Subject: Six-axis arm for our rental welding cells

We rent out arc-welding cells to job shops and need a six-axis industrial arm for them, 1,500 a year. Each unit goes from customer to customer. It gets knocked, splashed and covered in spatter, and it is bolted up wherever there is room: on the floor, a wall, a ceiling or a sloping frame.

The arm must carry 10 kg, with the load's centre 100 mm in front of the tool flange, and reach 1420 mm from the base axis to the wrist centre. Allow for stops and starts that add 2 g to the payload's weight. A wire feeder of up to 10 kg rides on the forearm. The base has to turn at least 150° each way and the tool flange 300° each way. The three large axes must reach 180°/s, and the arm must return to a taught point within ±0.1 mm. We often weld inside frames, so the wrist, held straight, must enter a 150 mm square opening for 250 mm behind its centre. Our hoists limit the arm to 180 kg. Protection is to be IP54.

Our mounts have four M16 threads on a 260 mm square and two 12 mm pins. From the centre of the square, the pins stand at (95, 138) and (−95, −138) mm. Torches and grippers fit ISO 9409-1-31.5-4-M5. Our cabinet holds the 400 V servo drives, the 24 V brake supply and the stop circuit, and reads all positions over one RS-422 line. The arm must unplug from it at the base.

Our fitters work on customers' premises with hand tools. They must be able to replace whatever wears, and to find the zero position of every axis again without measuring instruments.

# The design

**What any mounting angle does to the torques**

I start with the payload. Its centre is 80 mm (wrist to flange) plus 100 mm beyond A5, so at rest it asks 10 × 9.81 × 0.18 = 17.7 N m of A5, and of A4 when the wrist is bent square. With 2 g added the force is 300 N and the torque 54 N m. At A2, with the arm stretched, the payload alone gives 98 N × 1.45 m = 142 N m. With the links and the feeder I estimate 470 N m there and 140 N m at A3.

On a wall the A1 axis lies level and A1 carries weight as well, an estimated 600 N m. That also rules out a spring or gas counterbalance on A2: set for a floor, it would push the wrong way under a ceiling. The motors carry everything.

The reach is split into a 150 mm shoulder offset, a 610 mm link arm and a forearm 660 mm long and 20 mm offset: 150 + 610 + √(660² + 20²) = 1420 mm.

**Ratios for the three large axes**

A 2 kW motor gives 6.4 N m and up to 4500 rpm. At 80% efficiency, A1 needs a ratio of at least 600 / (6.4 × 0.8) = 117, while 180°/s (30 rpm) allows at most 150. I choose 121. A2 takes the same motor at 119:1. A3 takes a 1 kW, 3.2 N m motor at 99:1. Rated outputs are 610, 600 and 250 N m, and speeds are 220, 210 and 270°/s. The cycloidal reducers are rated at 980, 800 and 410 N m and bring their own main bearings, so no separate joint bearings are needed.

A motor on the A1 axis would be simplest, but the cables must rise through that axis. So the motor stands 92 mm behind it, and a 25-tooth pinion drives a 67-tooth wheel on a hollow 45:1 reducer. The order matters. The two gears have 0.16 mm of play at a 67 mm radius. Ahead of the reducer that is 0.16 / 67 / 45 × 1500 = 0.08 mm at the flange; behind it, it would be 3.6 mm.

A2 and A3 have no cables on their axes, so their motors sit coaxially on the far side and drive through a splined shaft. Thirty M6 screws on a 120 mm circle hold the link arm. At A2's 1600 N m peak each takes 1600 / 0.06 / 30 = 890 N, against about 2 kN of friction from a class 12.9 screw.

Oil must stay put at any angle. Each of these motor shafts has a lip seal, O-rings close the spigots, and A1 has a side plug as well as a bottom drain for wall and ceiling mounting.

**A wrist that enters a 150 mm opening**

An A5 motor on its own axis would start 51 mm from the wrist's middle and run 84 mm further, to 135 mm, where the opening leaves 75 mm. So the 100 W motor lies across the wrist, 117.5 mm behind A5, and a 5 mm pitch belt takes its torque to a flat 100:1 strain wave reducer in the cheek. A second 100 W motor sits in the tilting head behind a 50:1 unit for A6.

For A4 I consider a motor behind the elbow with a long shaft. It would stick out where the elbow swings, and the shaft would fill the cable path. A frameless motor with a hollow 80:1 reducer fits inside the forearm instead, and a 16 mm tube carries the wrist's wires through its middle.

| Axis | Rated / peak, N m | Payload at rest / with 2 g, N m |
|---|---|---|
| A4 | 23 / 70 | 17.7 / 54 |
| A5 | 22 / 57 | 17.7 / 54 |
| A6 | 11 / 23 | depends on sideways offset |

A6 holds the payload 11 / 98 = 0.112 m off its axis at rest, but only 23 / 300 = 0.077 m with the added 2 g.

**Castings, covers and small pieces**

Base, column and link arm are ductile iron. The link arm lies beside the forearm and is only 64 mm thick, and in the same outline iron is more than twice as stiff as aluminium. With the reducer parts on it, it weighs roughly 34 kg and costs about 34 × 9.81 × 0.305 = 100 N m at A2, which the motor has. Beyond the elbow every kilogram acts on a longer lever, so arm housing, wrist body and head are aluminium A356.

All six are sand cast. Molten iron is too hot for a steel die, and the three aluminium castings have inner rooms wider than their mouths, which a die's steel cores could not leave. 1,500 a year suits sand. The process asks for about 1.2° of draft, some 3 mm of stock on milled faces and openings that hold the cores. The hatches, the wrist windows and the fork's root hole are among those openings.

The two wrist covers repeat every year in the same curved shape, so they are moulded in PC-ABS with 2.4 mm walls. Gears and input shafts are case-hardened 16MnCr5. Plates and brackets are laser-cut sheet, and gaskets are die-cut foam squeezed from 1.5 to 1 mm on hard spacers or pads. The tool flange is stainless steel, turned and drilled to the ISO pattern.

**Cables that will wear**

A converter board in a closed box in the base reads six resolvers and reports over RS-422, so the cabinet needs one motor plug and one data plug. Twelve cables and an earth wire rise through A1 in a loose coil with 610 mm free, which takes 170° / 0.61 m = 280° of twist per metre. At the ends of A1's range the coil flexes on an estimated 49 mm, against the 57 mm usual for these cables.

From the column an outside conduit crosses A2 and A3 in open loops. Running it through those axes would need hollow reducers and offset motors again. The price is a loop whose centre line stands about 338 − 126 = 212 mm off the link arm and can snag. It also flexes tighter than endless-flex practice, on an estimated 49 to 56 mm against 117 mm. I treat conduit and cable set as wear parts, but their life at these radii and this twist isn't shown. Before release, coil and loops must be laid wider or cables rated for them found, and a change interval proven. Clamps and grommets open, and the set has plugs at its ends.

**Building it and working on it**

The A1 reducer and wheel go into the column, which is lowered onto the base and screwed up from below. The A1 motor and the A2 drive follow, then the link arm, then the forearm with its A3 drive. The A4 drive slides in from the front. The wrist body, with its cable tube, is screwed on through the fork, and a cap closes that hole. Head, A5 reducer, A6 drive, flange and belt come next, then the cable set and covers.

For zeroing, a 3 mm pin passes through guides into reamed holes on A1, A2, A3 and A5. A 6 mm pin lies in paired notches on A4 and A6.

**Check against the brief**

- Volume of 1,500 a year: met by the chosen processes.
- Payload of 10 kg: A2 and A3 have margin. A1 on a wall has almost none (an estimated 600 of 610 N m). With 2 g added, A5 is left 3 N m for the head's own weight, and A4's bearing sees an estimated 180 of its 187 N m of tilt. All three must first be summed from the parts' weights; any excess calls for a higher A1 ratio or a larger wrist reducer. To be tested.
- Reach of 1420 mm: met, 1420 mm.
- Feeder of 10 kg: its weight is in the torque estimates, and the forearm has two M6 threads for it. To be tested with the feeder's own bracket.
- Turning: met, ±170° at the base, of which the larger buffers must leave at least ±150°, and ±350° at the flange.
- Speed of 180°/s: met, 210°/s on the slowest large axis.
- Return within ±0.1 mm: to be tested.
- Opening of 150 mm: met, 128 mm wide and 112 mm high over the boss.
- Mass under 180 kg: met, about 160 kg.
- IP54: to be tested. The board's box is sealed, but the cable room in the base is closed only by a floor, a cover and a brush. If that fails, floor and cover need gaskets and the brush a sealed entry in its place.
- Knocks and spatter: not shown. Spatter can burn into the PC-ABS covers and the conduit's PA6 clamps and hood; they need metal shields, and the loops a tough jacket, all tried at a weld and with knocks.
- Mounting at any angle: the seals are laid out for every position; A1's torque on a wall is to be tested.
- Mount pattern, tool flange and cabinet plugs: met, with M16 holes on 260 mm, pin holes at (95, 138) and (−95, −138) mm, four M5 on 31.5 mm and two inlets. Even 3000 N m at the foot, tipping over a corner, pulls only 3000 / (0.26 × √2) = 8.2 kN on one M16 anchor, against about 80 kN of preload in class 8.8.
- Zeroing: met, with two sizes of pin.
- Site repair: partly missed. Belt and cable set change with hand tools, and so do the large motors once the arm is propped and the oil drained, but the wires inside the wrist, the A4 motor's bearing and the A5 bearing sit in or on pressed or bonded parts and need a workshop. So I make the wrist, complete with head and wires, and the A4 drive exchange units, which come off by their screws and are in stock before the first arm is rented out; this ties up a spare of each, and the swap has to be tried with hand tools. So has a change of the A1 to A3 reducers, which unscrew once the joint is parted on a hoist, A1's with the arm off its mount. Before a belt change or a wrist swap, which also takes the belt off, the tool must come off or be propped, because A5's brake sits on the motor's side of the belt.

One limit remains. The polyurethane stops on A1 to A3 are meant to take a stalled drive or a slow overrun. They do not absorb a runaway at full speed, and they do not protect people. The wrist's three axes have no such stops and rely on the controller's limits. The need to halt a runaway on A1 to A3 is missed: before release, they must get larger, replaceable buffers, proven by test to halt the fully loaded arm at top speed. For each axis I still have to work out the energy of the moving arm and its motor, and then a stroke long enough to keep the force within what the lugs, their screws and the reducer can take. On A1 the buffers may take up to 170 − 150 = 20° of travel each way. The model doesn't have these buffers yet, only the polyurethane stops. At every site a fence must keep people out, its gate wired to the cabinet's stop circuit, and teaching inside it needs an enabling switch and slow speed.

design.py (build123d, millimetres) builds the pieces and their assembly, and ends with product, the parts list, where each made piece names the folder of its shop programs. Its other words: bodies: what moves as one, the first standing still; joins: how the copies of a body hold; joints: a tree, each at 0 in the pose drawn; couples: gears, screws, belts and cables; order: each copy with the way it comes from, and how far; show: about six seconds of the product at work; stands: false if it is held, hung or bolted down; mounted: what a wall, door or bench holds; yearly: how many are made in a year; spec: the ratings, loads, sizes and flows of such a product; drives: what moves each axis; tools: tool points with their payload; harnesses: wires and cables with their ends, holds and runs, cut to length. Part 1 of 5:

FILE: design.py
"""Six-axis arm for arc welding and handling: 10 kg at 1420 mm, hung from a sloping mount.

Each link has its own frame: x along the link, y along the shoulder and elbow axes, the link arm on the -y side.
"""
import math
from bisect import bisect
from collections import namedtuple
from functools import cache
from itertools import accumulate

from build123d import *

# ---------------------------------------------------------------- axes
SHOULDER_X, SHOULDER_Z = 150, 450
LINK_LENGTH = 610
FOREARM_Z, FOREARM_LENGTH = 20, 660
FLANGE_X = 80
MOUNT_HEIGHT, MOUNT_SLOPE = 1041, 125
POSE = {"A1": 70, "A2": -130, "A3": 108, "A4": -12, "A5": 48, "A6": 0}
RANGE = {"A1": (-170, 170), "A2": (-185, 65), "A3": (-137, 163), "A4": (-185, 185), "A5": (-120, 120), "A6": (-350, 350)}
SPEED = {"A1": 220, "A2": 210, "A3": 270, "A4": 380, "A5": 310, "A6": 490}
RATIO = {"A1": 45, "A2": 119, "A3": 99, "A4": 80, "A5": 100, "A6": 50}  # of the reducers
PAYLOAD = 10
LOAD_CENTRE = 100  # of the rated load, beyond the flange
# Zeroing: at these angles a pin drops through the gauge cartridges of A1 to A3, and through a reamed hole under the cable cover for A5, into a
# reamed hole in the next link; for A4 and A6 it lies in two notches across the seam.
ZERO_POSE, ZERO_PIN, ZERO_NOTCH = {"A1": 0, "A2": -28, "A3": 60, "A4": 0, "A5": 0, "A6": 0}, 3, 6

# ---------------------------------------------------------------- shop sizes
DRAFT, STOCK, CORE_PRINT = 1.2, 3, 30
LEAD_IN, PRESS, SLIP, PLAY, SPIGOT_PLAY = 0.6, 0.03, 0.03, 0.04, 0.08
FOAM, GASKET = 1.5, 1  # closed-cell gaskets: as cut, and as squeezed down to their spacers
PITCH = {3: 0.5, 4: 0.7, 5: 0.8, 6: 1, 8: 1.25, 10: 1.5}
CLEAR = {3: 3.4, 4: 4.5, 5: 5.5, 6: 6.6, 8: 9, 16: 18}
CAP_HEAD = {3: (5.5, 2.5), 4: (7, 3), 5: (8.5, 4), 6: (10, 5), 8: (13, 6)}  # ISO 4762: head, key
CLINCH_NUT = {3: (4.2, 6.3, 1.5), 4: (5.4, 7.9, 2), 5: (6.4, 8.7, 2)}  # self-clinching nuts: hole, body, height
LOCK_WASHER = {4: (4.3, 8, 0.5), 5: (5.3, 10, 0.6), 6: (6.4, 11, 0.7)}  # DIN 6798 A: bore, outside, thickness
SPACER = {4: (4.1, 8), 5: (5.3, 10)}  # DIN 988 and ISO 7089 washers: bore, outside
COVER_WASHER = (4.3, 7, 0.5)  # ribbed safety washer
SEALING_RING = (6.2, 10, 1)  # DIN 7603 A
DOWEL = (4, 10)  # ISO 8734
DIAMOND_PIN = (4, 5, 1.4)  # shank, head and land of a locating pin of the same diameter
BUTTON_HEAD = {3: (5.7, 1.65, 2), 4: (7.6, 2.2, 2.5), 5: (9.5, 2.75, 3), 6: (10.5, 3.3, 4)}  # ISO 7380: head, height, key

Servo = namedtuple("Servo", "side length cap_d cap_l flange pilot square screw shaft shaft_l key")
Key = namedtuple("Key", "side length sunk middle")  # DIN 6885 A
LARGE_KEY, SMALL_KEY = Key(6, 20, 3.5, 16), Key(2, 8, 1.2, 11)
MAIN_MOTOR = Servo(110, 153, 78, 40, 12, 95, 92, 8, 19, 30, LARGE_KEY)
ELBOW_MOTOR = Servo(86, 175, 64, 28, 10, 70, 70, 6, 19, 30, LARGE_KEY)
WRIST_MOTOR = Servo(40, 72, 34, 12, 4, 30, 32.5, 3, 8, 15.5, SMALL_KEY)
SOCKET_RISE, SOCKET_SPREAD, SOCKET_BACK, SOCKET_NOSE = 16, 17, 16, 26  # angled M17 receptacles
PLUG_D, PLUG_LENGTH, PLUG_THREAD, PLUG_GRIP = 21, 46, 17, 8

Cycloid = namedtuple("Cycloid", "od flange body back front pcd count screw out_d out_z out_pcd out_count out_screw hub")
A1_GEAR = Cycloid(250, 18, 214, 14, 50, 233, 16, 8, 190, 58, 160, 16, 8, 90)
A2_GEAR = Cycloid(192, 18, 156, 24, 26, 174, 32, 6, 138, 50, 120, 30, 6, 36)
A3_GEAR = Cycloid(160, 14, 130, 20, 20, 147, 24, 5, 104, 44, 88, 24, 5, 34)
DISC_THICK, DISC_THROW, CARRIER_PLATE, CARRIER_PINS = 9, 1, 10, 8
SEAL_CORD, SEAL_GROOVE, SEAL_AT = 2, (2.8, 1.6), 7  # O-rings on the spigots
SEAL_BORE = {A1_GEAR.body: 205, A2_GEAR.body: 150, A3_GEAR.body: 124, MAIN_MOTOR.pilot: 90, ELBOW_MOTOR.pilot: 65}  # of each spigot's O-ring as bought

Wave = namedtuple("Wave", "od flange body back front pcd count out_d out_z out_pcd out_count out_screw hub cup")
A4_GEAR = Wave(90, (0, 7), 70, 28.5, 16, 80, 12, 60, 20, 40, 12, 3, 24, 50)
A5_GEAR = Wave(70, (-6, 0), 57, 6, 10, 63, 12, 44, 15, 23, 8, 4, 14, 50)
A6_GEAR = Wave(67, (0, 11), 54, 17, 11, 60, 8, 42, 8, 30, 4, 4, 14, 34)

# ---------------------------------------------------------------- base frame
BASE_R, BASE_LIP_R, BASE_TOP, BASE_WALL = 146, 149, 272, 11
FOOT_SIDE, FOOT_THICK, FOOT_CORNER, ANCHOR_SQUARE, ANCHOR_SEAT, ANCHOR_SEAT_D = 307, 25, 24, 260, 20, 34  # seats for ISO 7089 M16 washers
BASE_LIP_WALL = 8
DOWEL_X, DOWEL_Y = 95, 138
FLOOR_D, FLOOR_THICK, FLOOR_SUNK, FLOOR_PCD = 293, 1.5, 4.5, 282
DECK_UNDER, DECK_TOP = 206, 226
PANEL_X, PANEL_HALF, PANEL_TOP, WINDOW_HALF = -176, 86, 212, 68
SOCKET_WINDOW, CABLE_WINDOW = (28, 114), (148, 192)  # from z to z
STOP_R, STOP_Z, STOP_HALF = 178, 257, 8
BUFFER_D, BUFFER_HIGH = 20, 12
A1_DRAIN_X = -54  # in the reducer's carrier, at the bottom of the A1 oil room
SLEEVE_D, SLEEVE_BORE, SLEEVE_TOP, SLEEVE_COLLAR = 60, 53, 358, (64, 4)

# ---------------------------------------------------------------- interface in the base
PANEL_THICK, COVER_THICK, BOX_THICK = 3, 2, 2
POWER_INLET, DATA_INLET, EARTH_STUD = (-18, 84), (42, 96), (53, 50)  # y, z
INLET_CUT, INLET_SCREWS, INLET_PITCH = (76, 34), (84, 32), 12
BRUSH_NOTCH = (70, 26)
BOX_FLOOR, BOX_LENGTH, BOX_Y, BOX_TOP, BOX_SCREWS = 36, 174, (-56, 62), 108, [(-40, 50), (30, 50)]
SHROUD, SHROUD_Z, SHROUD_SCREWS, BOX_OUTLET_D = (130, 80, 2), 71, [(0, 71), (40, 71)], 34  # tube: wide, high, wall
BOARD_SIZE, BOARD_HOLES, BOARD_AT, BOARD_THICK, STANDOFF = (110, 64), (102, 56), (-84, 76), 1.6, 8
TRUNK_CLIP = (-20, -20)  # x, y of the cable set's clip

# ---------------------------------------------------------------- rotating column
SKIRT_R, SKIRT_Z, A1_SEAT = 148, 274, 280
COLUMN_PROFILE = [(SKIRT_R, 298, 8), (117, 319, 24), (114, 351, 16), (0, 357)]  # r, z, blend
PAD_HALF, PAD_Y, PAD_TOP, PAD_HOLES, PAD_HOLE_Z = 84, 149, 299, 55, 285
A1_MOTOR_X, A1_MOTOR_Z, PEDESTAL_R = -92, 401, 52
NECK_R, NECK_TOP, NECK_BORE, CHIMNEY = 58, 385, 64, 34
WEB, WEB_Y = [(-12, 330), (8, 462), (72, 516), (145, 430), (145, 366), (110, 352), (110, 296), (60, 296)], (-44, 26)
SHOULDER_R, A2_SEAT, MOTOR_Y = 104, -32, 32
GEAR_ROOM_TOP = 343
RELIEF_Y, RELIEF_Z, RELIEF_SLOPE, RELIEF_WALL = -58, 348, 8, 9  # the roof falls away under the link arm's overrun
A2_STOP_ANGLE, A2_STOP_R, A2_STOP_HALF, STOP_REACH = -65, 112, 16, 60
A2_REAR_STOP = (62, 373, 7)  # x, z and slope of its face
GAUGE_ANGLE, GAUGE_R, GAUGE_Y, A1_GAUGE_X, A1_GAUGE_LUG = 50, 113, -4, -162, (283, 296)
FILLER, FILLER_BOSS_D = (12, -59, 384), 28
A2_ROOM_R, A2_ROOM_WALL, SEAL_HUB_D, MOTOR_BOSS_D = 88, 15, 68, 22  # oil room for 0.43 l and the air over it
A2_DRAIN_R = A2_ROOM_R - 7
CONDUIT_START, CONDUIT_PAD_Z, CONDUIT_PAD_SCREWS, HOLDER_THICK = (0, 62, 436), 372, 22, 3
FITTING_THREAD, FITTING_FLATS, FITTING_LENGTH, FITTING_INSERT = 40, 46, 30, 12
COLUMN_CLAMP, COLUMN_CLAMP_SCREWS, COLUMN_CLAMP_FLOOR, COLUMN_CLAMP_RISE = (130, 68, 329), (-8, 8), 5, 26
GEAR_MODULE, PINION_TEETH, WHEEL_TEETH, BACKLASH = 2, 25, 67, 0.08
WHEEL_Z, WHEEL_WIDE, WHEEL_RECESS, WHEEL_PCD, WHEEL_SCREWS = 317, 14, 4, 78, 6
HUB_D, HUB_START, HUB_END, INPUT_NECK, SPLINE, SPLINE_SPAN = 35, 5, 35, 17, (1.25, 17), (59, 84)  # input shafts
INPUT_SEAL, SLEEVE_SEAL, PINION_SEAL = (35, 52, 7), (60, 80, 8), (58, 72, 8)  # DIN 3760
PINION_TRACK_END = 22  # the pinion's teeth pass through the seal that runs on this track

# ---------------------------------------------------------------- link arm
LINK_INNER, LINK_PARTING, LINK_OUTER, LINK_SEAT, LINK_RECESS = -62, -74, -126, -82, -108
HUB_R, ELBOW_HUB_R, WAIST_R, LINK_EDGE = 79, 64, 950, 6
RECESS_D, BOSS_D = (136, 104), (96, 66)  # shoulder, elbow
DISH_DEEP, DISH_RIM = 9, 11
LINK_WALL, POCKET_DEEP, POCKETS = 11, 38, [(136, 222), (231, 316), (325, 404), (413, 488)]
LINK_CLAMPS, LINK_BOSSES, LINK_PLUGS = [(166, 20), (497, 20)], [(323, 60), (323, -10)], [(90, -40), (548, -26)]
A3_STOP_R, A3_LUG = 95, (10, 36)
# Two cast lugs on the inner face carry a polyurethane block on each flank; a block is met just beyond the range, and gives 6 mm.
LUG_TOP, BLOCK, BLOCK_FLOOR, STOP_GAP = -46, (26, 14, 14), 3, 0.4  # block: long, high, thick; gap in degrees
A2_FLANKS = [(112, 30.5), (97, 55)]  # x, z of the front and the rear block's seat
CONDUIT_BORE, CONDUIT_D = 25, 33.7
CLAMP_RISES, CLAMP_WIDE, CLAMP_FEET, CLAMP_SCREWS, CLAMP_EAR, CLAMP_FLOOR = (50, 38), 30, 84, 66, 26, 16
# Each clamp holds a ball sleeve that leans the conduit out into its loop. The lower sleeve grips it; in the bell-mouthed upper one it turns freely.
BALL_D, BALL_LENGTH, BALL_SETTINGS = 52, 38, [(25, -5), (-6, -3)]  # settings: tilt and turn
GUIDE_BORE, GUIDE_MOUTH = 39, 44

# ---------------------------------------------------------------- arm housing
ELBOW_R, A3_SEAT, A4_SEAT, SEAM = 84, -38, 342, 1
# x, z from, z to, y from, y to, fullness
ARM_ROWS = [(20, -66, 76, -30, 24, 3.5), (60, -55, 76, -35, 31, 3.5), (100, -38, 72, -42, 41, 3.5), (135, -28, 68, -44, 44, 3.4),
            (200, -27, 67, -44, 44, 3.2), (280, -28, 68, -45, 45, 2.9), (322, -31, 71, -51, 51, 2.1), (352, -31, 71, -51, 51, 2)]
ARM_ROOM = [(100, -22, 58, -28, 28, 3), (135, -19, 60, -35, 35, 3.4), (200, -19, 60, -36, 36, 3.2), (280, -19, 59, -37, 37, 2.9), (312, -18, 58, -37, 37, 2.3)]
HATCH_Y, PLATE_THICK, BRACKET_THICK = 47, 3, 2
ARM_PLATE, ARM_HATCH = (205, 160, 78), (175, 124, 72)  # middle x, length, height
HATCH_RIM = 12
HOOD_AT, HOOD_D, HOOD_HIGH, HOOD_PCD, HOOD_WAY = (206, 32), 68, 46, 54, (0.6, -1, -0.5)
GLAND_AT, ARM_EARTH_AT, ARM_CLIP_X = (245, 5), (150, 24), 136
RATING_PLATE, RIVET, RIVET_SPAN = (298, 14, 50), (2, 5, 3.6), 43  # ISO 8746 studs: shank, length, head
ARM_BOSS_X, ARM_BOSS_Z, FEEDER_BOSS = 250, -34, (226, -22, 76)
A3_GAUGE_ANGLE, A3_GAUGE_R = 250, 93
BRACKET_X, BRACKET_FOOT, BRACKET_SHELF, BRACKET_HIGH, BRACKET_SPAN = 139, 45, 70, 62, (-42, -6)
PAIR_X, PAIR_ROWS, BRACKET_CLIP_AT = (200, 188, 176), (-33, -17), (152, -24)
PAIR_CUTS = [(7.2, 10.2), (5.3, 12.3)]  # Micro-Fit 2x3 for the motors, DF11 2x5 for the resolvers

# ---------------------------------------------------------------- A4 drive, from the reducer's seat
CAN_SPAN, CAN_FLOOR, CAN_PCD, CAN_SCREW, LEAD_HOLE, LEAD_GROOVE_R = (-72, -A4_GEAR.back), -63, 57, 3, (6, -59.5), 27
CAN_R, CAN_PILOT = 32, 3  # the motor housing is centred by a spigot on the reducer, and stands clear of the arm
STATOR_D, STATOR_BORE, STATOR_SPAN, ROTOR_BORE = 50, 32, (-57, -43), 26
STATOR_SHRINK = 0.08  # the motor housing is warmed to 160 C and shrunk onto the stator
STATOR_SEAT = STATOR_D - PLAY - STATOR_SHRINK
A4_BEARING, A4_BORE, A4_SPIGOT, ROTOR_HUB_D = (25, 37, 7), 19, -41, 30
BRAKE_D, BRAKE_SPAN, RESOLVER_SPAN, BRAKE_PCD, TAIL_D = 49, (-90, -72), (-104, -90), 43.5, 24
TUBE_D, TUBE_WALL, TUBE_SPAN, COLLAR_D = 16, 1, (-137, 11), 30

# ---------------------------------------------------------------- wrist, from its centre
WRIST_REAR = A4_SEAT + SEAM - FOREARM_LENGTH
WRIST_SEAT = A4_SEAT + A4_GEAR.out_z - FOREARM_LENGTH
WRIST_FLOOR, NOSE = 8, 45
# x, y from, y to, z from, z to, fullness
WRIST_ROWS = [(-326, -51, 51, -51, 51, 2), (-300, -52, 52, -51, 51, 2), (-240, -57, 57, -52, 52, 2.3), (-170, -63, 65, -51, 51, 2.9),
              (-120, -63, 65, -50, 50, 3.2), (-60, -63, 65, -46, 46, 3.7), (0, -62, 65, -42, 42, 4.5)]
WRIST_ROOM = [(-288, -44, 44, -44, 44, 2), (-240, -48, 48, -45, 45, 2.3), (-180, -43, 36, -44, 44, 3), (-120, -34, 30, -42, 42, 3.5), (-76, -30, 30, -33, 33, 3.5)]
FORK_HALF, FORK_ROOT, SCOOP_R, CHEEK_Y = 35, -58, 36, 45
WRIST_BOSS_X, WRIST_BOSS_Z = -213, 60
SHELL_WALL, SHELL_SEAT, COVER_PAD = 2.4, 49.5, 6.9
SHELL_BLEND = 1.5  # inside the rear wall
Shell = namedtuple("Shell", "side rear screws window")
CABLE_SHELL = Shell(-1, -158, [(35, 0), *[(x, s * z) for x, z in ((4, 29), (-72, 30), (-151, 30)) for s in (1, -1)]], (-150, -88, 23))
BELT_SHELL = Shell(1, -174, [(-166, 0), *[(x, s * 31) for x in (-30, -72, -115, -158) for s in (1, -1)]], (-141, -94, 23))
BELT_PITCH, BELT_TEETH, BELT_WIDE, BELT_BACK, BELT_LAND, PULLEY_TEETH = 5, 65, 6, 1.2, 0.57, 18  # HTD 5M
PULLEY_Y, PULLEY_WIDE, PULLEY_RIM, GROOVE_R, GROOVE_DEEP = 51.5, 9, (32, 1.2), 1.6, 2.2
PULLEY_R = PULLEY_TEETH * BELT_PITCH / (2 * math.pi)
A5_MOTOR_X = -(BELT_TEETH - PULLEY_TEETH) * BELT_PITCH / 2
SLIDE_THICK, SLIDE_SPAN, SLIDE_HALF, SLIDE_LOCKS, SLIDE_TAB = 2, (-155, -60), 21, (-148, -86), (6, 16)
TENSION_RISE, ABUTMENT_X, ABUTMENT_DEEP = 10, -48, 7
A5_BEARING, JOURNAL_D, JOURNAL_BORE, JOURNAL_SPIGOT, CORE_CAP = (35, 47, 7), 36, 31, 7, (50, 7)  # the A5 output screws pass through the journal
A5_ZERO_X, A4_DOWEL = -34, (25.5, 15)  # dowel: r, angle
WRIST_CLIP_X = -66
COVER_PAIRS = {"A5": (-120, -42.5, 6.5), "A6": (-108, -48.5, 28)}  # plug pairs under the cable cover, on the A5 motor's cap and on the cheek

# ---------------------------------------------------------------- tilting head and tool flange
HEAD_R, HEAD_REAR, A6_SEAT, HEAD_BOSS_D, HEAD_HALF = 33.5, -47, 63, 52, 34
HEAD_ROOM_R, HEAD_ROOM_FLAT, HEAD_SCREW_Y = 28, 23, 25
HEAD_LEAD_WAY = 14  # width of the groove in which the A6 motor's leads ride in to the journal
A6_MOTOR_X = A6_SEAT - A6_GEAR.back
TOOL_PILOT, TOOL_RECESS, TOOL_PCD, TOOL_THREAD, TOOL_PIN = 40, 20, 31.5, 5, 5  # ISO 9409-1-31.5-4-M5
TOOL_THICK = FLANGE_X - A6_SEAT - A6_GEAR.out_z

# ---------------------------------------------------------------- cable bundles
TRUNK_D, ARM_BUNDLE_D, BRANCH_D, WRIST_BUNDLE_D, HEAD_BUNDLE_D, EARTH_D, GROMMET_LENGTH = 26, 21, 13, 6.5, 4.5, 4.7, 18

# ================================================================ modelling aids
UP = (Align.CENTER, Align.CENTER, Align.MIN)
WAY = {"+X": Vector(1, 0, 0), "-X": Vector(-1, 0, 0), "+Y": Vector(0, 1, 0), "-Y": Vector(0, -1, 0), "+Z": Vector(0, 0, 1), "-Z": Vector(0, 0, -1)}
# A machined feature. way: toward the tool. A "face" or a "track" clears depth above its spots; the other kinds go depth into the metal.
Cut = namedtuple("Cut", "kind way spots size depth pitch", defaults=[None])


def seat(at, way="+Z", across=None):
    """A place whose z points along way."""
    z = WAY[way] if isinstance(way, str) else Vector(way).normalized()
    x = WAY[across] if across else WAY["+Y"] if abs(z.X) > 0.9 else WAY["+X"]
    return Plane(at, x_dir=x - z * x.dot(z), z_dir=z).location


def polar(r, angle):
    return r * math.cos(math.radians(angle)), r * math.sin(math.radians(angle))


def spot(place, x=0, y=0, z=0):
    return tuple((place * Pos(x, y, z)).position)


def heading(place, way="+Z"):
    return tuple((place * Pos(WAY[way])).position - place.position)


def ring(count, pcd, at=(0, 0, 0), way="+Z", start=0):
    return [spot(seat(at, way), *polar(pcd / 2, start + 360 * k / count), 0) for k in range(count)]


def corners(wide, high, at=(0, 0, 0), way="+Z"):
    return [spot(seat(at, way), u * wide / 2, v * high / 2, 0) for u in (-1, 1) for v in (-1, 1)]


def outline(points, blend=0):
    """A polygon; a third number on a point rounds that corner."""
    flat = [tuple(p[:2]) for p in points]
    turn = sum(a[0] * b[1] - a[1] * b[0] for a, b in zip(flat, flat[1:] + flat[:1]))
    with BuildSketch() as shape:
        Polygon(*(flat if turn > 0 else flat[::-1]), align=None)
        for p in points:
            if radius := p[2] if len(p) > 2 else blend:
                fillet(shape.vertices().sort_by_distance((*p[:2], 0))[0], radius)
    return shape.sketch


def oblong(u0, u1, v0, v1, blend=0):
    return outline([(u0, v0), (u1, v0), (u1, v1), (u0, v1)], blend)


def disc(d, u=0, v=0):
    with BuildSketch() as shape:
        with Locations((u, v)):
            Circle(d / 2)
    return shape.sketch


def turned(profile, place=Location()):
    """A profile of (r, z) revolved about the z of place."""
    with BuildPart() as solid:
        revolve(Plane.XZ * outline(profile), Axis.Z)
    return solid.part.solid().moved(place)


def band(bore, d, z0, z1, place=Location()):
    return turned([(bore / 2, z0), (d / 2, z0), (d / 2, z1), (bore / 2, z1)], place)


def drafted(shape, below, above, edge=0, parting=Plane.XZ, draft=DRAFT):
    """A prism that narrows both ways from a mould's parting, with rounded ends."""
    face = (parting * shape).face()
    with BuildPart() as prism:
        for half, amount in ((-face, below), (face, above)):
            if amount:
                extrude(half, amount, taper=draft)
        if edge:
            ends = prism.faces().sort_by(Axis(parting.origin, parting.z_dir))
            fillet([e for end, amount in ((ends[0], below), (ends[-1], above)) if amount for e in end.edges()], edge)
    return prism.part.solid()


def cutter(cut):
    """The room that one machined feature takes, with its mouth at the origin."""
    if cut.kind == "face":
        wide, high, corner = cut.size if isinstance(cut.size, tuple) else (0, 0, 0)
        with BuildPart() as room:
            extrude(oblong(-wide / 2, wide / 2, -high / 2, high / 2, corner) if wide else disc(cut.size), cut.depth)
        return room.part.solid()
    if cut.kind == "track":
        return band(*cut.size, 0, cut.depth)
    r, end = cut.size / 2, -cut.depth
    if cut.kind == "seat":
        return turned([(0, 0.5), (r + LEAD_IN + 0.5, 0.5), (r, -LEAD_IN), (r, end), (0, end)])
    if cut.kind == "bore":
        return band(0, cut.size, end, 0.5)
    steps = [(0, 0.5), (r, 0.5), (r, end)]
    if cut.kind == "tap":
        pitch = cut.pitch or PITCH[cut.size]
        r, end = r - pitch / 2, end - 2 * pitch
        steps += [(r, -cut.depth), (r, end)]
    return turned([*steps, (0, end - r * math.tan(math.radians(20)))])


def machine(cuts):
    """Takes a table of machined features out of the piece being built."""
    rooms = [(cutter(cut), cut) for cut in cuts.values()]
    if rooms:
        add([room.moved(seat(at, cut.way)) for room, cut in rooms for at in cut.spots], mode=Mode.SUBTRACT, clean=False)


def pierce(spots, d, z0, z1):
    add([band(0, d, z0, z1, Pos(x, y)) for x, y, *_ in spots], mode=Mode.SUBTRACT)


def section(x, y0, y1, z0, z1, power):
    """The outline across x. power: 2 an ellipse, 4 nearly square. Full outlines lean in from the parting at z = 0."""
    y, half, edges = (y0 + y1) / 2, (y1 - y0) / 2, []
    for high in (z1, z0):
        lean = math.tan(math.radians(1.5)) * abs(high) * min(power - 2, 1)
        turns = [k * math.pi / 400 for k in range(401)]
        rise = [math.sin(t) ** (2 / power) if 0 < k < 400 else 0 for k, t in enumerate(turns)]
        fine = [Vector(x, y + (half - lean * r) * math.copysign(abs(math.cos(t)) ** (2 / power), math.cos(t)), high * r) for t, r in zip(turns, rise)]
        run = [0, *accumulate((b - a).length for a, b in zip(fine, fine[1:]))]
        marks = [(bisect(run, s := run[-1] * k / 12) - 1, s) for k in range(1, 12)]
        points = [fine[0], *(fine[i] + (fine[i + 1] - fine[i]) * ((s - run[i]) / (run[i + 1] - run[i])) for i, s in marks), fine[-1]]
        ways = [Vector(0, -lean, way * high).normalized() * (run[-1] / 12) for way in (1, -1)]
        edges.append(Edge.make_spline(points, ways, parameters=list(range(13)), scale=False))
    return Wire(edges)


def sculpted(rows, count=20, at=Plane.XY):
    """A smooth solid along x, lofted at even steps on curves that pass through the rows and never overshoot them."""
    steps = [math.hypot(b[0] - a[0], max(abs(v - u) for u, v in zip(a[1:5], b[1:5]))) for a, b in zip(rows, rows[1:])]
    rates = [[(v - u) / h for u, v in zip(a, b)] for a, b, h in zip(rows, rows[1:], steps)]
    slopes = [rates[0], *([2 * p * q / (p + q) if p * q > 0 else 0 for p, q in zip(a, b)] for a, b in zip(rates, rates[1:])), rates[-1]]
    wires = []
    for i in range(count):
        s, k = i * sum(steps) / (count - 1), 0
        while k < len(steps) - 1 and s > steps[k]:
            s, k = s - steps[k], k + 1
        t, h = s / steps[k], steps[k]
        row = [(1 + 2 * t) * (1 - t) ** 2 * a + t * (1 - t) ** 2 * h * p + t * t * (3 - 2 * t) * b + t * t * (t - 1) * h * q
               for a, b, p, q in zip(rows[k], rows[k + 1], slopes[k], slopes[k + 1])]
        wires.append(at * section(*row))
    return Solid.make_loft(wires)


def toothed(module, teeth, backlash=BACKLASH, grown=0):
    """The outline of a 20 degree involute wheel, with a tooth on +x."""
    pitch_r, angle = module * teeth / 2, math.radians(20)
    base, root, tip = pitch_r * math.cos(angle), pitch_r - 1.25 * module + grown, pitch_r + module + grown

    def half(r):
        roll = math.acos(min(base / r, 1))
        return math.degrees((math.pi * module / 2 - backlash) / (2 * pitch_r) + math.tan(angle) - angle - math.tan(roll) + roll)

    radii = [root + (tip - root) * k / 5 for k in range(6)]
    step = 360 / teeth
    with BuildLine() as tooth:
        Spline([polar(r, -half(r)) for r in radii])
        ThreePointArc(polar(tip, -half(tip)), (tip, 0), polar(tip, half(tip)))
        Spline([polar(r, half(r)) for r in radii[::-1]])
        ThreePointArc(polar(root, half(root)), polar(root, step / 2), polar(root, step - half(root)))
    with BuildSketch() as wheel:
        add(Face(Wire([edge.rotate(Axis.Z, k * step) for k in range(teeth) for edge in tooth.edges()])))
    return wheel.sketch


def flat_piece(shape, thick, holes=(), windows=()):
    """A piece of sheet on z = 0. holes: (spots, diameter)."""
    with BuildPart() as sheet:
        extrude(shape, thick)
        for window in windows:
            extrude(window, thick, mode=Mode.SUBTRACT)
        for spots, d in holes:
            pierce(spots, d, 0, thick)
    return sheet.part


def round_piece(profile, cuts=None):
    with BuildPart() as piece:
        revolve(Plane.XZ * outline(profile), Axis.Z)
        machine(cuts or {})
    return piece.part


def plain_ring(bore, d, z0, z1):
    return round_piece([(bore / 2, z0), (d / 2, z0), (d / 2, z1), (bore / 2, z1)])


# ================================================================ base frame: ductile iron, parted at y = 0
A1_FLOOR = A1_SEAT - A1_GEAR.out_z
PANEL_SCREWS = [(y, z) for y in (-WINDOW_HALF - 9, 0, WINDOW_HALF + 9) for z in (SOCKET_WINDOW[0] - 8, SOCKET_WINDOW[1] + 8)]
COVER_SCREWS = [(0, CABLE_WINDOW[0] - 8), *[(y, z) for y in (-WINDOW_HALF - 9, WINDOW_HALF + 9) for z in (CABLE_WINDOW[0] - 8, CABLE_WINDOW[1] + 8)]]
BASE_CUTS = {
    "foot": Cut("face", "-Z", [(0, 0, 0)], (FOOT_SIDE + 30, FOOT_SIDE + 30, 41), 8),
    "floor recess": Cut("track", "-Z", [(0, 0, FLOOR_SUNK)], (FLOOR_D - 42, FLOOR_D + 2), FLOOR_SUNK + 0.5),
    "floor screws": Cut("tap", "-Z", ring(4, FLOOR_PCD, (0, 0, FLOOR_SUNK), start=45), 4, 9),
    "deck underside": Cut("track", "-Z", [(0, 0, DECK_UNDER)], (A1_GEAR.out_pcd - 24, A1_GEAR.out_pcd + 24), 4),
    "top rim": Cut("track", "+Z", [(0, 0, BASE_TOP)], (2 * BASE_R - 36, 2 * BASE_R + 20), 8),
    "reducer seat": Cut("seat", "+Z", [(0, 0, DECK_TOP)], A1_GEAR.out_d, DECK_TOP - A1_FLOOR),
    "sleeve collar": Cut("bore", "+Z", [(0, 0, A1_FLOOR)], SLEEVE_COLLAR[0] + 1, SLEEVE_COLLAR[1]),
    "sleeve seat": Cut("seat", "+Z", [(0, 0, A1_FLOOR - SLEEVE_COLLAR[1])], SLEEVE_D, 17),
    "reducer screws": Cut("drill", "+Z", ring(A1_GEAR.out_count, A1_GEAR.out_pcd, (0, 0, A1_FLOOR)), CLEAR[8], 20),
    "drain way": Cut("drill", "+Z", [(A1_DRAIN_X, 0, A1_FLOOR)], CLEAR[16], 22),
    "anchor holes": Cut("drill", "-Z", corners(ANCHOR_SQUARE, ANCHOR_SQUARE), CLEAR[16], FOOT_THICK + 2),
    "locating holes": Cut("ream", "-Z", [(DOWEL_X, DOWEL_Y, 0), (-DOWEL_X, -DOWEL_Y, 0)], 12, FOOT_THICK + 3),
    "zero hole": Cut("ream", "+Z", [(*polar(A1_GAUGE_X, ZERO_POSE["A1"]), STOP_Z + 11)], ZERO_PIN, 6),
    "panel face": Cut("face", "-X", [(PANEL_X, 0, PANEL_TOP / 2 + 6)], (2 * PANEL_HALF + 40, PANEL_TOP + 30, 41), 6),
    "panel screws": Cut("tap", "-X", [(PANEL_X, y, z) for y, z in PANEL_SCREWS], 5, 10),
    "cover screws": Cut("tap", "-X", [(PANEL_X, y, z) for y, z in COVER_SCREWS], 6, 9),
    "bonding face": Cut("face", "+X", [(FOOT_SIDE / 2 - 1, 0, 14)], 14, 5),
    "bonding screw": Cut("tap", "+X", [(FOOT_SIDE / 2 - 1, 0, 14)], 6, 10),
}
ANCHOR_FACES = {"anchor seats": Cut("bore", "+Z", corners(ANCHOR_SQUARE, ANCHOR_SQUARE, (0, 0, ANCHOR_SEAT + 6)), ANCHOR_SEAT_D, 6)}


@cache
def base_blank():
    half, low = FOOT_SIDE / 2, -2 * STOCK
    with BuildPart() as base:
        add(drafted(oblong(-half - 2, half + 2, low - 12, FOOT_THICK, 8), half, half, 3))
        extrude(outline([(-half - 1, 0, 0), (-half + 3, -half - 1), (half - 3, -half - 1), (half + 1, 0, 0), (half - 3, half + 1), (-half + 3, half + 1)], FOOT_CORNER),
                2 * FOOT_THICK, both=True, mode=Mode.INTERSECT)
        add(turned([(0, low - 2), (BASE_R + 3, low - 2), (BASE_R + 3, FOOT_THICK - 2), (BASE_R, FOOT_THICK + 5, 12), (BASE_R, BASE_TOP - 22, 40),
                    (BASE_LIP_R, BASE_TOP - 8, 10), (BASE_LIP_R, BASE_TOP + 9), (0, BASE_TOP + 9)]))
        add(drafted(oblong(PANEL_X - 5, -100, 12, PANEL_TOP + 2, 8), PANEL_HALF, PANEL_HALF, 4))  # interface boss
        add(drafted(outline([(-STOP_R - 10, STOP_Z + 11), (-STOP_R - 10, STOP_Z - 11), (6 - BASE_R, PANEL_TOP - 16), (6 - BASE_R, STOP_Z + 11)], 4),
                    STOP_HALF, STOP_HALF, 2))  # A1 stop
        add(drafted(oblong(-250, 250, low, BASE_TOP - low), 170, 170), mode=Mode.INTERSECT)
    return base.part


@cache
def base_core():
    r, neck, under, top = BASE_R - BASE_WALL, SLEEVE_D / 2 - STOCK, DECK_UNDER - STOCK, BASE_TOP + CORE_PRINT
    lip = BASE_LIP_R - BASE_LIP_WALL  # the core follows the flare, so that the lip freezes before the wall
    with BuildPart() as core:
        add(turned([(0, -CORE_PRINT - 9), (r, -CORE_PRINT - 9), (r, under, 10), (neck, under), (neck, DECK_TOP), (r, DECK_TOP, 8),
                    (r, BASE_TOP - 30, 20), (lip, BASE_TOP - 12, 20), (lip, top + 9), (0, top + 9)]))
        for z0, z1 in (SOCKET_WINDOW, CABLE_WINDOW):
            add(drafted(oblong(PANEL_X - CORE_PRINT - 5, -100, z0 - 1, z1 + 1, 6), WINDOW_HALF, WINDOW_HALF, 3))
        add(drafted(oblong(-250, 250, -CORE_PRINT - 6, top + 6), 170, 170), mode=Mode.INTERSECT)
    return core.part


def make_base_frame():
    with BuildPart() as base:
        add(base_blank())
        add(base_core(), mode=Mode.SUBTRACT)
        machine(BASE_CUTS | ANCHOR_FACES)
    return base.part


# ================================================================ rotating column: ductile iron, parted at y = 0
def about_shoulder(r, angle, y):
    x, z = polar(r, angle)
    return SHOULDER_X + x, y, SHOULDER_Z + z


def motor_wall(motor):
    """Thick enough to keep the motor's screw holes out of the oil."""
    return 2 * motor.screw + 9


def drive_cuts(gear, motor, x, y, z):
    """Seats of a reducer at y and of its motor and seal on the far side."""
    return {
        "reducer face": Cut("face", "-Y", [(x, y, z)], gear.od + 4, 13),
        "reducer seat": Cut("seat", "-Y", [(x, y, z)], gear.body, gear.back + 2),
        "reducer screws": Cut("tap", "-Y", ring(gear.count, gear.pcd, (x, y, z), "-Y"), gear.screw, 14),
        "motor face": Cut("face", "+Y", [(x, MOTOR_Y, z)], (motor.side + 14, motor.side + 14, 12), 4),
        "motor pilot": Cut("seat", "+Y", [(x, MOTOR_Y, z)], motor.pilot, 7),
        "seal seat": Cut("seat", "+Y", [(x, MOTOR_Y - 7, z)], INPUT_SEAL[1], INPUT_SEAL[2] + 1),
        "shaft way": Cut("bore", "+Y", [(x, MOTOR_Y - 15, z)], HUB_D + 9, motor_wall(motor) - 14),
        "motor screws": Cut("tap", "+Y", corners(motor.square, motor.square, (x, MOTOR_Y, z), "+Y"), motor.screw, 2 * motor.screw),
    }


A1_MOTOR_AT = (A1_MOTOR_X, 0, A1_MOTOR_Z)
A2_PLUGS = [about_shoulder(SHOULDER_R - 2, 90, 3), about_shoulder(A2_DRAIN_R, -90, MOTOR_Y - 5)]
A1_SIDE_PLUG = (0, 112, 332)  # the drain on a wall or ceiling
CONDUIT_PAD = (*CONDUIT_START[:2], CONDUIT_PAD_Z)
COLUMN_CUTS = {
    "skirt": Cut("face", "-Z", [(0, 0, SKIRT_Z)], 2 * SKIRT_R + 8, 7),
    "pad undersides": Cut("face", "-Z", [(0, s * (SKIRT_R - 14), SKIRT_Z) for s in (1, -1)], (2 * PAD_HALF + 16, 48, 11), 7),
    "A1 face": Cut("bore", "-Z", [(0, 0, SKIRT_Z)], A1_GEAR.od + 4, A1_SEAT - SKIRT_Z),
    "A1 seat": Cut("seat", "-Z", [(0, 0, A1_SEAT)], A1_GEAR.body, A1_GEAR.back + 2),
    "A1 screws": Cut("tap", "-Z", ring(A1_GEAR.count, A1_GEAR.pcd, (0, 0, A1_SEAT)), 8, 15),
    "sleeve seal": Cut("seat", "-Z", [(0, 0, GEAR_ROOM_TOP)], SLEEVE_SEAL[1], SLEEVE_SEAL[2] + 2),
    "A1 motor face": Cut("face", "+Z", [A1_MOTOR_AT], (MAIN_MOTOR.side + 12, MAIN_MOTOR.side + 12, 11), 5),
    "A1 motor pilot": Cut("seat", "+Z", [A1_MOTOR_AT], MAIN_MOTOR.pilot, 7),
    "A1 seal seat": Cut("seat", "+Z", [(A1_MOTOR_X, 0, A1_MOTOR_Z - 7)], PINION_SEAL[1], PINION_SEAL[2] + 1),
    "A1 motor screws": Cut("tap", "+Z", corners(MAIN_MOTOR.square, MAIN_MOTOR.square, A1_MOTOR_AT), 8, 17),
    "grommet seat": Cut("bore", "-Z", [(0, 0, GEAR_ROOM_TOP + 10)], NECK_BORE, NECK_TOP - GEAR_ROOM_TOP - 6),
    "A1 gauge": Cut("tap", "-Z", [(A1_GAUGE_X, 0, A1_GAUGE_LUG[0])], 8, 16),
    **drive_cuts(A2_GEAR, MAIN_MOTOR, SHOULDER_X, A2_SEAT, SHOULDER_Z),
    "A2 gauge face": Cut("face", "-Y", [about_shoulder(GAUGE_R, GAUGE_ANGLE, GAUGE_Y)], 15, 4),
    "A2 gauge": Cut("tap", "-Y", [about_shoulder(GAUGE_R, GAUGE_ANGLE, GAUGE_Y)], 8, 11),
    "A2 gauge way": Cut("drill", "-Y", [about_shoulder(GAUGE_R, GAUGE_ANGLE, GAUGE_Y)], ZERO_PIN + 2, 24),
    "A2 filler face": Cut("face", "+Z", A2_PLUGS[:1], 18, 4),
    "A2 filler": Cut("tap", "+Z", A2_PLUGS[:1], 10, 18, 1),
    "A2 drain face": Cut("face", "+Y", A2_PLUGS[1:], 18, 4),
    "A2 drain": Cut("tap", "+Y", A2_PLUGS[1:], 10, 14, 1),
    "A1 filler face": Cut("face", "-Y", [(FILLER[0], FILLER[1] + 4, FILLER[2])], 20, 6),
    "A1 filler": Cut("tap", "-Y", [(FILLER[0], FILLER[1] + 4, FILLER[2])], 10, 12, 1),
    "A1 filler way": Cut("drill", "-Z", [(FILLER[0], FILLER[1] + 14, GEAR_ROOM_TOP)], 6, FILLER[2] - GEAR_ROOM_TOP),
    "A1 side plug face": Cut("face", "+Y", [A1_SIDE_PLUG], 18, 7),
    "A1 side plug": Cut("tap", "+Y", [A1_SIDE_PLUG], 10, 14, 1),
    "holder face": Cut("face", "+Y", [spot(Pos(CONDUIT_PAD), z=6)], (64, 34, 9), 4),
    "holder screws": Cut("tap", "+Y", ring(2, CONDUIT_PAD_SCREWS, CONDUIT_PAD, "+Y"), 6, 12),
    "clamp face": Cut("face", "+X", [COLUMN_CLAMP], (46, 44, 9), 6),
    "clamp screws": Cut("tap", "+X", [spot(seat(COLUMN_CLAMP, "+X"), u) for u in COLUMN_CLAMP_SCREWS], 5, 10),
    **{f"transport holes {way}": Cut("tap", way, [(x, s * PAD_Y, PAD_HOLE_Z) for x in (-PAD_HOLES, PAD_HOLES)], 10, 16) for way, s in (("-Y", -1), ("+Y", 1))},
    **{f"buffer face {way}": Cut("face", way, [(STOP_R, s * STOP_HALF, STOP_Z)], BUFFER_D + 2, 3) for way, s in (("-Y", -1), ("+Y", 1))},
    "buffer thread": Cut("tap", "-Y", [(STOP_R, -STOP_HALF, STOP_Z)], 6, 2 * STOP_HALF + 5),
}


def stop_haunch():
    """Widens the A1 stop lug toward its root."""
    with BuildPart() as haunch:
        add(drafted(outline([(128, 299), (163, 295, 12), (STOP_R + 3, 280), (128, 280)]), 36, 36))
        extrude(Plane.XY.offset(SKIRT_Z) * outline([(128, -34), (STOP_R + 4, -STOP_HALF - 3), (STOP_R + 4, STOP_HALF + 3), (128, 34)]), 30, mode=Mode.INTERSECT)
    return haunch.part


def roof_relief(wall=0):
    slope = Pos(0, RELIEF_Z - wall) * Rot(0, 0, RELIEF_SLOPE) * oblong(-130, 110, 0, 70, 3)
    return drafted(slope, 70 + wall, 0, 1.5, Plane.XZ.offset(70 - RELIEF_Y), 1).moved(Pos(0, 0, -1))


@cache
def column_blank():
    shoulder, low, pad, boss = Pos(SHOULDER_X, SHOULDER_Z), SKIRT_Z - 2 * STOCK, MAIN_MOTOR.side / 2 + 1, FILLER_BOSS_D / 2 + 1
    with BuildPart() as column:
        add(turned([(0, low - 3), (SKIRT_R, low - 3), *COLUMN_PROFILE]))
        add(turned([(0, 296), (PEDESTAL_R, 296), (PEDESTAL_R - 1, A1_MOTOR_Z - 6), (0, A1_MOTOR_Z - 6)], Pos(A1_MOTOR_X + 4, 0)))
        fillet(column.edges(Select.NEW), 10)
        add(turned([(0, 340), (NECK_R + 2, 340), (NECK_R, NECK_TOP, 8), (0, NECK_TOP + 3)]))
        fillet(column.edges(Select.NEW), 7)
        add(drafted(oblong(-PAD_HALF, PAD_HALF, low - 12, PAD_TOP + 2, 7), PAD_Y, PAD_Y, 2))  # transport pads
        for side in (1, -1):
            add(drafted(oblong(-38, 38, low - 20, PAD_TOP + 20), 0.8, 0.8, parting=Plane.XZ.offset(side * PAD_Y), draft=30), mode=Mode.SUBTRACT)
        add(drafted(oblong(-250, 250, low, 500), 170, 170), mode=Mode.INTERSECT)
        add(roof_relief(), mode=Mode.SUBTRACT)
        add(drafted(oblong(A1_MOTOR_X - pad, A1_MOTOR_X + pad, A1_MOTOR_Z - 14, A1_MOTOR_Z + 4, 3), pad, pad, 1.5))
        add(drafted(outline(WEB, 10), WEB_Y[1], -WEB_Y[0], 6))
        add(turned([(0, A2_SEAT - STOCK), (A2_GEAR.od / 2, A2_SEAT - STOCK), (A2_GEAR.od / 2 + 1, A2_SEAT + 2), (SHOULDER_R - 1, A2_SEAT + 2, 3), (SHOULDER_R, 0),
                    (SHOULDER_R - 1, MOTOR_Y - 3, 9), (0, MOTOR_Y - 3)], seat((SHOULDER_X, 0, SHOULDER_Z), "+Y", "-Z")))
        add(drafted(shoulder * oblong(-pad - 2, pad + 2, -pad - 2, pad + 2, 10), MOTOR_Y + STOCK, 0))
        add(drafted(shoulder * Rot(0, 0, A2_STOP_ANGLE) * oblong(SHOULDER_R - 4, A2_STOP_R + 14, -A2_STOP_HALF, A2_STOP_HALF, 3), 8, STOP_REACH, 1.5))  # front A2 stop
        add(drafted(shoulder * Rot(0, 0, GAUGE_ANGLE) * outline([(92, -34), (GAUGE_R + 13, -6), (GAUGE_R + 13, 8), (92, 30)], 5), 18, 6, 2))
        add(drafted(oblong(FILLER[0] - boss, FILLER[0] + boss, 325, FILLER[2] + boss, boss - 1), 0, -FILLER[1], 3))  # filler boss
        add(drafted(Pos(A2_REAR_STOP[:2]) * Rot(0, 0, A2_REAR_STOP[2]) * outline([(-24, -34), (26, -34), (15, 0), (-18, 0)], 3), 0, STOP_REACH, 1.5))  # rear A2 stop
        add(drafted(oblong(-21, 21, 344, NECK_TOP - 2, 3), CONDUIT_PAD[1] + STOCK, 0, 1.5))  # pad of the conduit holder
        add(drafted(oblong(44, COLUMN_CLAMP[0] + 3.5, 292, COLUMN_CLAMP[2] + 28, 5), COLUMN_CLAMP[1] + 16, 0, 3))  # conduit boss
        add(drafted(oblong(A1_GAUGE_X - 12, -140, *A1_GAUGE_LUG, 3), 14, 14, 2))
        add(drafted(outline([(132, 301), (166, 297, 30), (STOP_R + 19, 270, 24), (STOP_R + 15, STOP_Z - 14, 12), (SKIRT_R + 14, STOP_Z - 14, 8), (SKIRT_R + 5, 279, 3), (132, 279)]),
                    STOP_HALF + 2, STOP_HALF + 2))  # A1 stop lug
        add(stop_haunch())
    return column.part


def oil_core(gear, motor, x, y, z):
    r, way, floor = gear.body / 2 - STOCK, HUB_D / 2 + 1.5, MOTOR_Y - motor_wall(motor)
    return turned([(0, y - CORE_PRINT), (r - 1, y - CORE_PRINT), (r, y + gear.back + 4), (r - 3, floor, 6), (way + 1, floor), (way - 1, MOTOR_Y + CORE_PRINT),
                   (0, MOTOR_Y + CORE_PRINT)], seat((x, 0, z), "+Y"))


def shoulder_core():
    """The A2 oil room widens behind the reducer's seat, and is sunk into the motor's wall round the seal's hub and four screw bosses."""
    axis, hub, boss = seat((SHOULDER_X, 0, SHOULDER_Z), "+Y"), SEAL_HUB_D / 2, MOTOR_BOSS_D / 2
    back, top, floor = A2_SEAT + A2_GEAR.back, MOTOR_Y - motor_wall(MAIN_MOTOR), MOTOR_Y - A2_ROOM_WALL
    with BuildPart() as core:
        add(turned([(hub - 2, back - 3), (A2_ROOM_R, back, 4), (A2_ROOM_R - 1, floor, 6), (hub, floor, 4)], axis))
        for x, y, _ in corners(MAIN_MOTOR.square, MAIN_MOTOR.square):
            add(turned([(0, top), (boss - 1, top, 3), (boss, floor + 1), (0, floor + 1)], axis * Pos(x, y)), mode=Mode.SUBTRACT)
            fillet(core.edges(Select.NEW), 3)
        add(oil_core(A2_GEAR, MAIN_MOTOR, SHOULDER_X, A2_SEAT, SHOULDER_Z))
    return core.part


@cache
def column_cores():
    r, neck, low, wheel = A1_GEAR.body / 2 - STOCK, NECK_BORE / 2 - STOCK, SKIRT_Z - CORE_PRINT - 6, GEAR_MODULE * WHEEL_TEETH / 2 + 6
    with BuildPart() as core:
        add(turned([(0, low - 3), (r, low - 3), (r, 305), (r - 4, GEAR_ROOM_TOP - 3, 8), (60, GEAR_ROOM_TOP), (neck, GEAR_ROOM_TOP), (neck, NECK_TOP + 20), (0, NECK_TOP + 20)]))
        add(roof_relief(RELIEF_WALL), mode=Mode.SUBTRACT)
        add(turned([(0, 300), (wheel + 2, 300), (wheel, WHEEL_Z + WHEEL_WIDE + 4, 3), (0, WHEEL_Z + WHEEL_WIDE + 6)]))  # room of the wheel
        add(turned([(0, 305), (33, 305, 5), (33, A1_MOTOR_Z + CORE_PRINT), (0, A1_MOTOR_Z + CORE_PRINT + 6)], Pos(A1_MOTOR_X, 0)))  # pinion bay
        add(drafted(oblong(-CHIMNEY, CHIMNEY + 2, NECK_TOP - 1, 540, 2), NECK_R + 6, CHIMNEY))  # cable way
        add(drafted(oblong(-250, 250, low, 600), 170, 170), mode=Mode.INTERSECT)
    return [core.part, shoulder_core()]


def make_rotating_column():
    with BuildPart() as column:
        add(column_blank())
        add(column_cores(), mode=Mode.SUBTRACT)
        machine(COLUMN_CUTS)
    return column.part


# ================================================================ link arm: ductile iron, parted near its inner face
LINK_HUBS = [("shoulder", 0, A2_GEAR, RECESS_D[0], BOSS_D[0]), ("elbow", LINK_LENGTH, A3_GEAR, RECESS_D[1], BOSS_D[1])]
BLOCK_Y = LUG_TOP - BLOCK[1] / 2 - 0.5


def elbow_flank(angle, side):
    """The seat of a block whose face lies on a radius of the elbow."""
    return Pos(LINK_LENGTH, BLOCK_Y, 0) * Rot(0, -angle, 0) * seat((A3_STOP_R + 1, 0, -side * BLOCK[2]), (0, 0, side))


FLANKS = [*(seat((x, BLOCK_Y, z), way) for (x, z), way in zip(A2_FLANKS, ("-Z", "+Z"))),
          elbow_flank(A3_LUG[1] - RANGE["A3"][0] + STOP_GAP, -1), elbow_flank(A3_LUG[0] - RANGE["A3"][1] - STOP_GAP, 1)]
BLOCK_THREAD = Cut("tap", "+Z", [(0, 0, 0)], 4, 9)
LINK_ZERO_HOLES = [(x0 + polar(r, a)[0], LUG_TOP, polar(r, a)[1])
                   for x0, r, a in ((0, GAUGE_R, GAUGE_ANGLE + ZERO_POSE["A2"]), (LINK_LENGTH, A3_GAUGE_R, A3_GAUGE_ANGLE - ZERO_POSE["A3"]))]

LINK_CUTS = {
    **{f"{name} seat": Cut("seat", "+Y", [(x, LINK_INNER, 0)], gear.out_d, LINK_INNER - LINK_SEAT) for name, x, gear, *_ in LINK_HUBS},
    **{f"{name} screws": Cut("drill", "+Y", ring(gear.out_count, gear.out_pcd, (x, LINK_SEAT, 0), "-Y"), CLEAR[gear.out_screw], LINK_SEAT - LINK_RECESS + 1)
       for name, x, gear, *_ in LINK_HUBS},
    "gate flat": Cut("face", "+Y", [(-HUB_R - 10.5, LINK_PARTING - 7, 0)], (24, 60, 11), 21),
    "zero holes": Cut("ream", "+Y", LINK_ZERO_HOLES, ZERO_PIN, 6),
    **{f"{name} screw track": Cut("track", "-Y", [(x, LINK_RECESS, 0)], (2 * gear.out_pcd - recess, recess), 19) for name, x, gear, recess, _ in LINK_HUBS},
    "clamp faces": Cut("face", "-Y", [(x, LINK_OUTER - 1, z) for x, z in LINK_CLAMPS], (CLAMP_WIDE + 24, CLAMP_FEET + 24, 11), 4),
    "clamp screws": Cut("tap", "-Y", [(x, LINK_OUTER - 1, z + s * CLAMP_SCREWS / 2) for x, z in LINK_CLAMPS for s in (1, -1)], 6, 11),
    "accessory threads": Cut("tap", "-Y", [(x, LINK_OUTER - 2, z) for x, z in LINK_BOSSES], 8, 11),
}
FIXTURE_HOLES = Cut("drill", "-Y", [(x, LINK_OUTER - 2, z) for x, z in LINK_PLUGS], CLEAR[6], LINK_INNER - LINK_OUTER + 3)


def link_outline(inset=0):
    """Two hubs, a straight back and a hollow front."""
    big, small, waist = HUB_R - inset, ELBOW_HUB_R - inset, WAIST_R + inset
    elbow = Vector(LINK_LENGTH, 0)
    x = ((waist + big) ** 2 - (waist + small) ** 2 + LINK_LENGTH ** 2) / (2 * LINK_LENGTH)
    centre = Vector(x, -math.sqrt((waist + big) ** 2 - x * x))
    back = Vector(polar(1, math.degrees(math.acos((big - small) / LINK_LENGTH))))
    front = centre.normalized() * big, elbow + (centre - elbow).normalized() * small
    with BuildSketch() as shape:
        with BuildLine():
            ThreePointArc(back * big, (-big, 0), front[0])
            ThreePointArc(front[0], centre + Vector(0, waist), front[1])
            ThreePointArc(front[1], elbow + Vector(small, 0), elbow + back * small)
            Line(elbow + back * small, back * big)
        make_face()
    return shape.sketch


def link_panel(inset, x0, x1, blend):
    with BuildSketch() as panel:
        add(link_outline(inset))
        add(oblong(x0, x1, -100, 100), mode=Mode.INTERSECT)
        fillet(panel.vertices(), blend)
    return panel.sketch


@cache
def link_blank():
    parting, outer = Plane.XZ.offset(-LINK_PARTING), Plane.XZ.offset(-LINK_OUTER)
    with BuildPart() as link:
        add(drafted(link_outline(), LINK_INNER - LINK_PARTING, LINK_PARTING - LINK_OUTER, LINK_EDGE, parting))
        loft([outer.offset(0.5) * link_panel(DISH_RIM, 84, 552, 22), outer.offset(-DISH_DEEP) * link_panel(DISH_RIM + 16, 130, 520, 14)], mode=Mode.SUBTRACT)
        for x, z in LINK_CLAMPS:
            add(drafted(oblong(x - CLAMP_WIDE / 2 - 4, x + CLAMP_WIDE / 2 + 4, z - CLAMP_FEET / 2 - 1, z + CLAMP_FEET / 2 + 1, 9), 0, DISH_DEEP + 4,
                        parting=outer.offset(-DISH_DEEP - 1), draft=8))
        for x, z in LINK_BOSSES:
            add(turned([(0, -12), (11, -12), (9, 2, 1.5), (0, 2)], seat((x, LINK_OUTER, z), "-Y")))
        for x, z in LINK_PLUGS:  # datum pads
            add(turned([(0, -8), (8, -8), (6, 2, 1), (0, 2)], seat((x, LINK_OUTER, z), "-Y")))
        for flanks in (FLANKS[:2], FLANKS[2:]):  # stop lugs
            lug = outline([spot(flank, side * way * (BLOCK[0] / 2 + 1.5), 0, 0.2)[::2] for flank, way in zip(flanks, (1, -1)) for side in (1, -1)], 2)
            add(drafted(lug, LUG_TOP - LINK_INNER + 1, 0, parting=Plane.XZ.offset(1 - LINK_INNER)))
        floor = LINK_OUTER - LINK_RECESS + STOCK
        for _, x, _, recess, boss in LINK_HUBS:
            add(turned([(0, 2), (recess / 2 - 2, 2), (recess / 2 - STOCK, floor), (boss / 2, floor, 3), (boss / 2 - 5, floor + 6, 6), (0, floor + 7)],
                       seat((x, LINK_OUTER, 0), "-Y")), mode=Mode.SUBTRACT)
    return link.part


@cache
def link_cores():
    """Ribbed pockets and hollow hubs on the inner face"""
    cores = [drafted(link_panel(LINK_WALL, x0, x1, 10), CORE_PRINT, POCKET_DEEP, 5, Plane.XZ.offset(-LINK_INNER), 2) for x0, x1 in POCKETS]
    for _, x, gear, _, boss in LINK_HUBS:
        deep, r = LINK_SEAT - LINK_INNER + STOCK, gear.out_d / 2 - STOCK
        cores.append(turned([(0, CORE_PRINT), (r - 2, CORE_PRINT), (r, 0), (r - 1, deep, 2), (boss / 2 - 4, deep), (boss / 2 - 10, deep - 20, 6), (0, deep - 20)],
                            seat((x, LINK_INNER, 0), "+Y")))
    return cores


def make_link_arm():
    with BuildPart() as link:
        add(link_blank())
        add(link_cores(), mode=Mode.SUBTRACT)
        machine(LINK_CUTS | {"fixture holes": FIXTURE_HOLES})
        add([cutter(BLOCK_THREAD).moved(flank) for flank in FLANKS], mode=Mode.SUBTRACT)
    return link.part


# ================================================================ arm housing: aluminium, parted at y = 0
def hatch_outline(hatch, inset=0, blend=6):
    x, length, high = hatch
    return oblong(x - length / 2 + inset, x + length / 2 - inset, FOREARM_Z - high / 2 + inset, FOREARM_Z + high / 2 - inset, blend)


def hatch_screws(hatch):
    x, length, high = hatch
    return [(u, v) for u, v, _ in corners(length - 14, high - 17, (x, FOREARM_Z, 0))]


A4_AT = (A4_SEAT, 0, FOREARM_Z)
RIVET_SPOTS = [(RATING_PLATE[0], FOREARM_Z + s * RIVET_SPAN / 2) for s in (1, -1)]
A3_GAUGE = spot(seat((0, GAUGE_Y, 0), "-Y"), *polar(A3_GAUGE_R, A3_GAUGE_ANGLE))
ARM_CUTS = {
    **drive_cuts(A3_GEAR, ELBOW_MOTOR, 0, A3_SEAT, 0),
    **{f"{name} face": Cut("face", way, [(hatch[0], s * HATCH_Y, FOREARM_Z)], (hatch[1] + 8, hatch[2] + 20, 11), 4)
       for name, hatch, way, s in (("plate", ARM_PLATE, "-Y", -1), ("hatch", ARM_HATCH, "+Y", 1))},
    "plate screws": Cut("tap", "-Y", [(x, -HATCH_Y, z) for x, z in hatch_screws(ARM_PLATE)], 4, 9),
    "hatch screws": Cut("tap", "+Y", [(x, HATCH_Y, z) for x, z in hatch_screws(ARM_HATCH)], 4, 9),
    "rating face": Cut("face", "-Y", [(RATING_PLATE[0], -HATCH_Y - 2, FOREARM_Z)], (26, RATING_PLATE[2] + 20, 11), 3),
    "rivet holes": Cut("drill", "-Y", [(x, -HATCH_Y - 2, z) for x, z in RIVET_SPOTS], RIVET[0], RIVET[1]),
    "A4 face": Cut("face", "+X", [A4_AT], 112, 6),
    "A4 seat": Cut("seat", "+X", [A4_AT], A4_GEAR.body, 32),
    "A4 screws": Cut("tap", "+X", ring(A4_GEAR.count, A4_GEAR.pcd, A4_AT, "+X"), 3, 10),
    "filler face": Cut("face", "+Z", [(0, 2, ELBOW_R - 2)], 18, 4),
    "filler": Cut("tap", "+Z", [(0, 2, ELBOW_R - 2)], 10, 11, 1),
    "filler way": Cut("drill", "+Z", [(0, 2, ELBOW_R - 2)], 8, 32),
    "drain face": Cut("face", "-Z", [(0, 2, 2 - ELBOW_R)], 18, 4),
    "drain": Cut("tap", "-Z", [(0, 2, 2 - ELBOW_R)], 10, 11, 1),
    "drain way": Cut("drill", "-Z", [(0, 2, 2 - ELBOW_R)], 8, 32),
    "boss faces": Cut("face", "-Z", [(ARM_CLIP_X, 14, ARM_BOSS_Z), (ARM_BOSS_X, 0, ARM_BOSS_Z)], (30, 52, 7), 4),
    "clip screw": Cut("tap", "-Z", [(ARM_CLIP_X, 14, ARM_BOSS_Z)], 4, 8),
    "accessory thread": Cut("tap", "-Z", [(ARM_BOSS_X, 0, ARM_BOSS_Z)], 5, 9),
    "feeder face": Cut("face", "+Z", [(FEEDER_BOSS[0], 0, FEEDER_BOSS[2])], (30, 80, 7), 4),
    "feeder threads": Cut("tap", "+Z", [(FEEDER_BOSS[0], s * FEEDER_BOSS[1], FEEDER_BOSS[2]) for s in (1, -1)], 6, 11),
    "A3 gauge face": Cut("face", "-Y", [A3_GAUGE], 15, 4),
    "A3 gauge": Cut("tap", "-Y", [A3_GAUGE], 8, 19),
    "zero notch": Cut("bore", "+X", [(A4_SEAT, ARM_ROWS[-1][4], FOREARM_Z)], ZERO_NOTCH, 6),
}
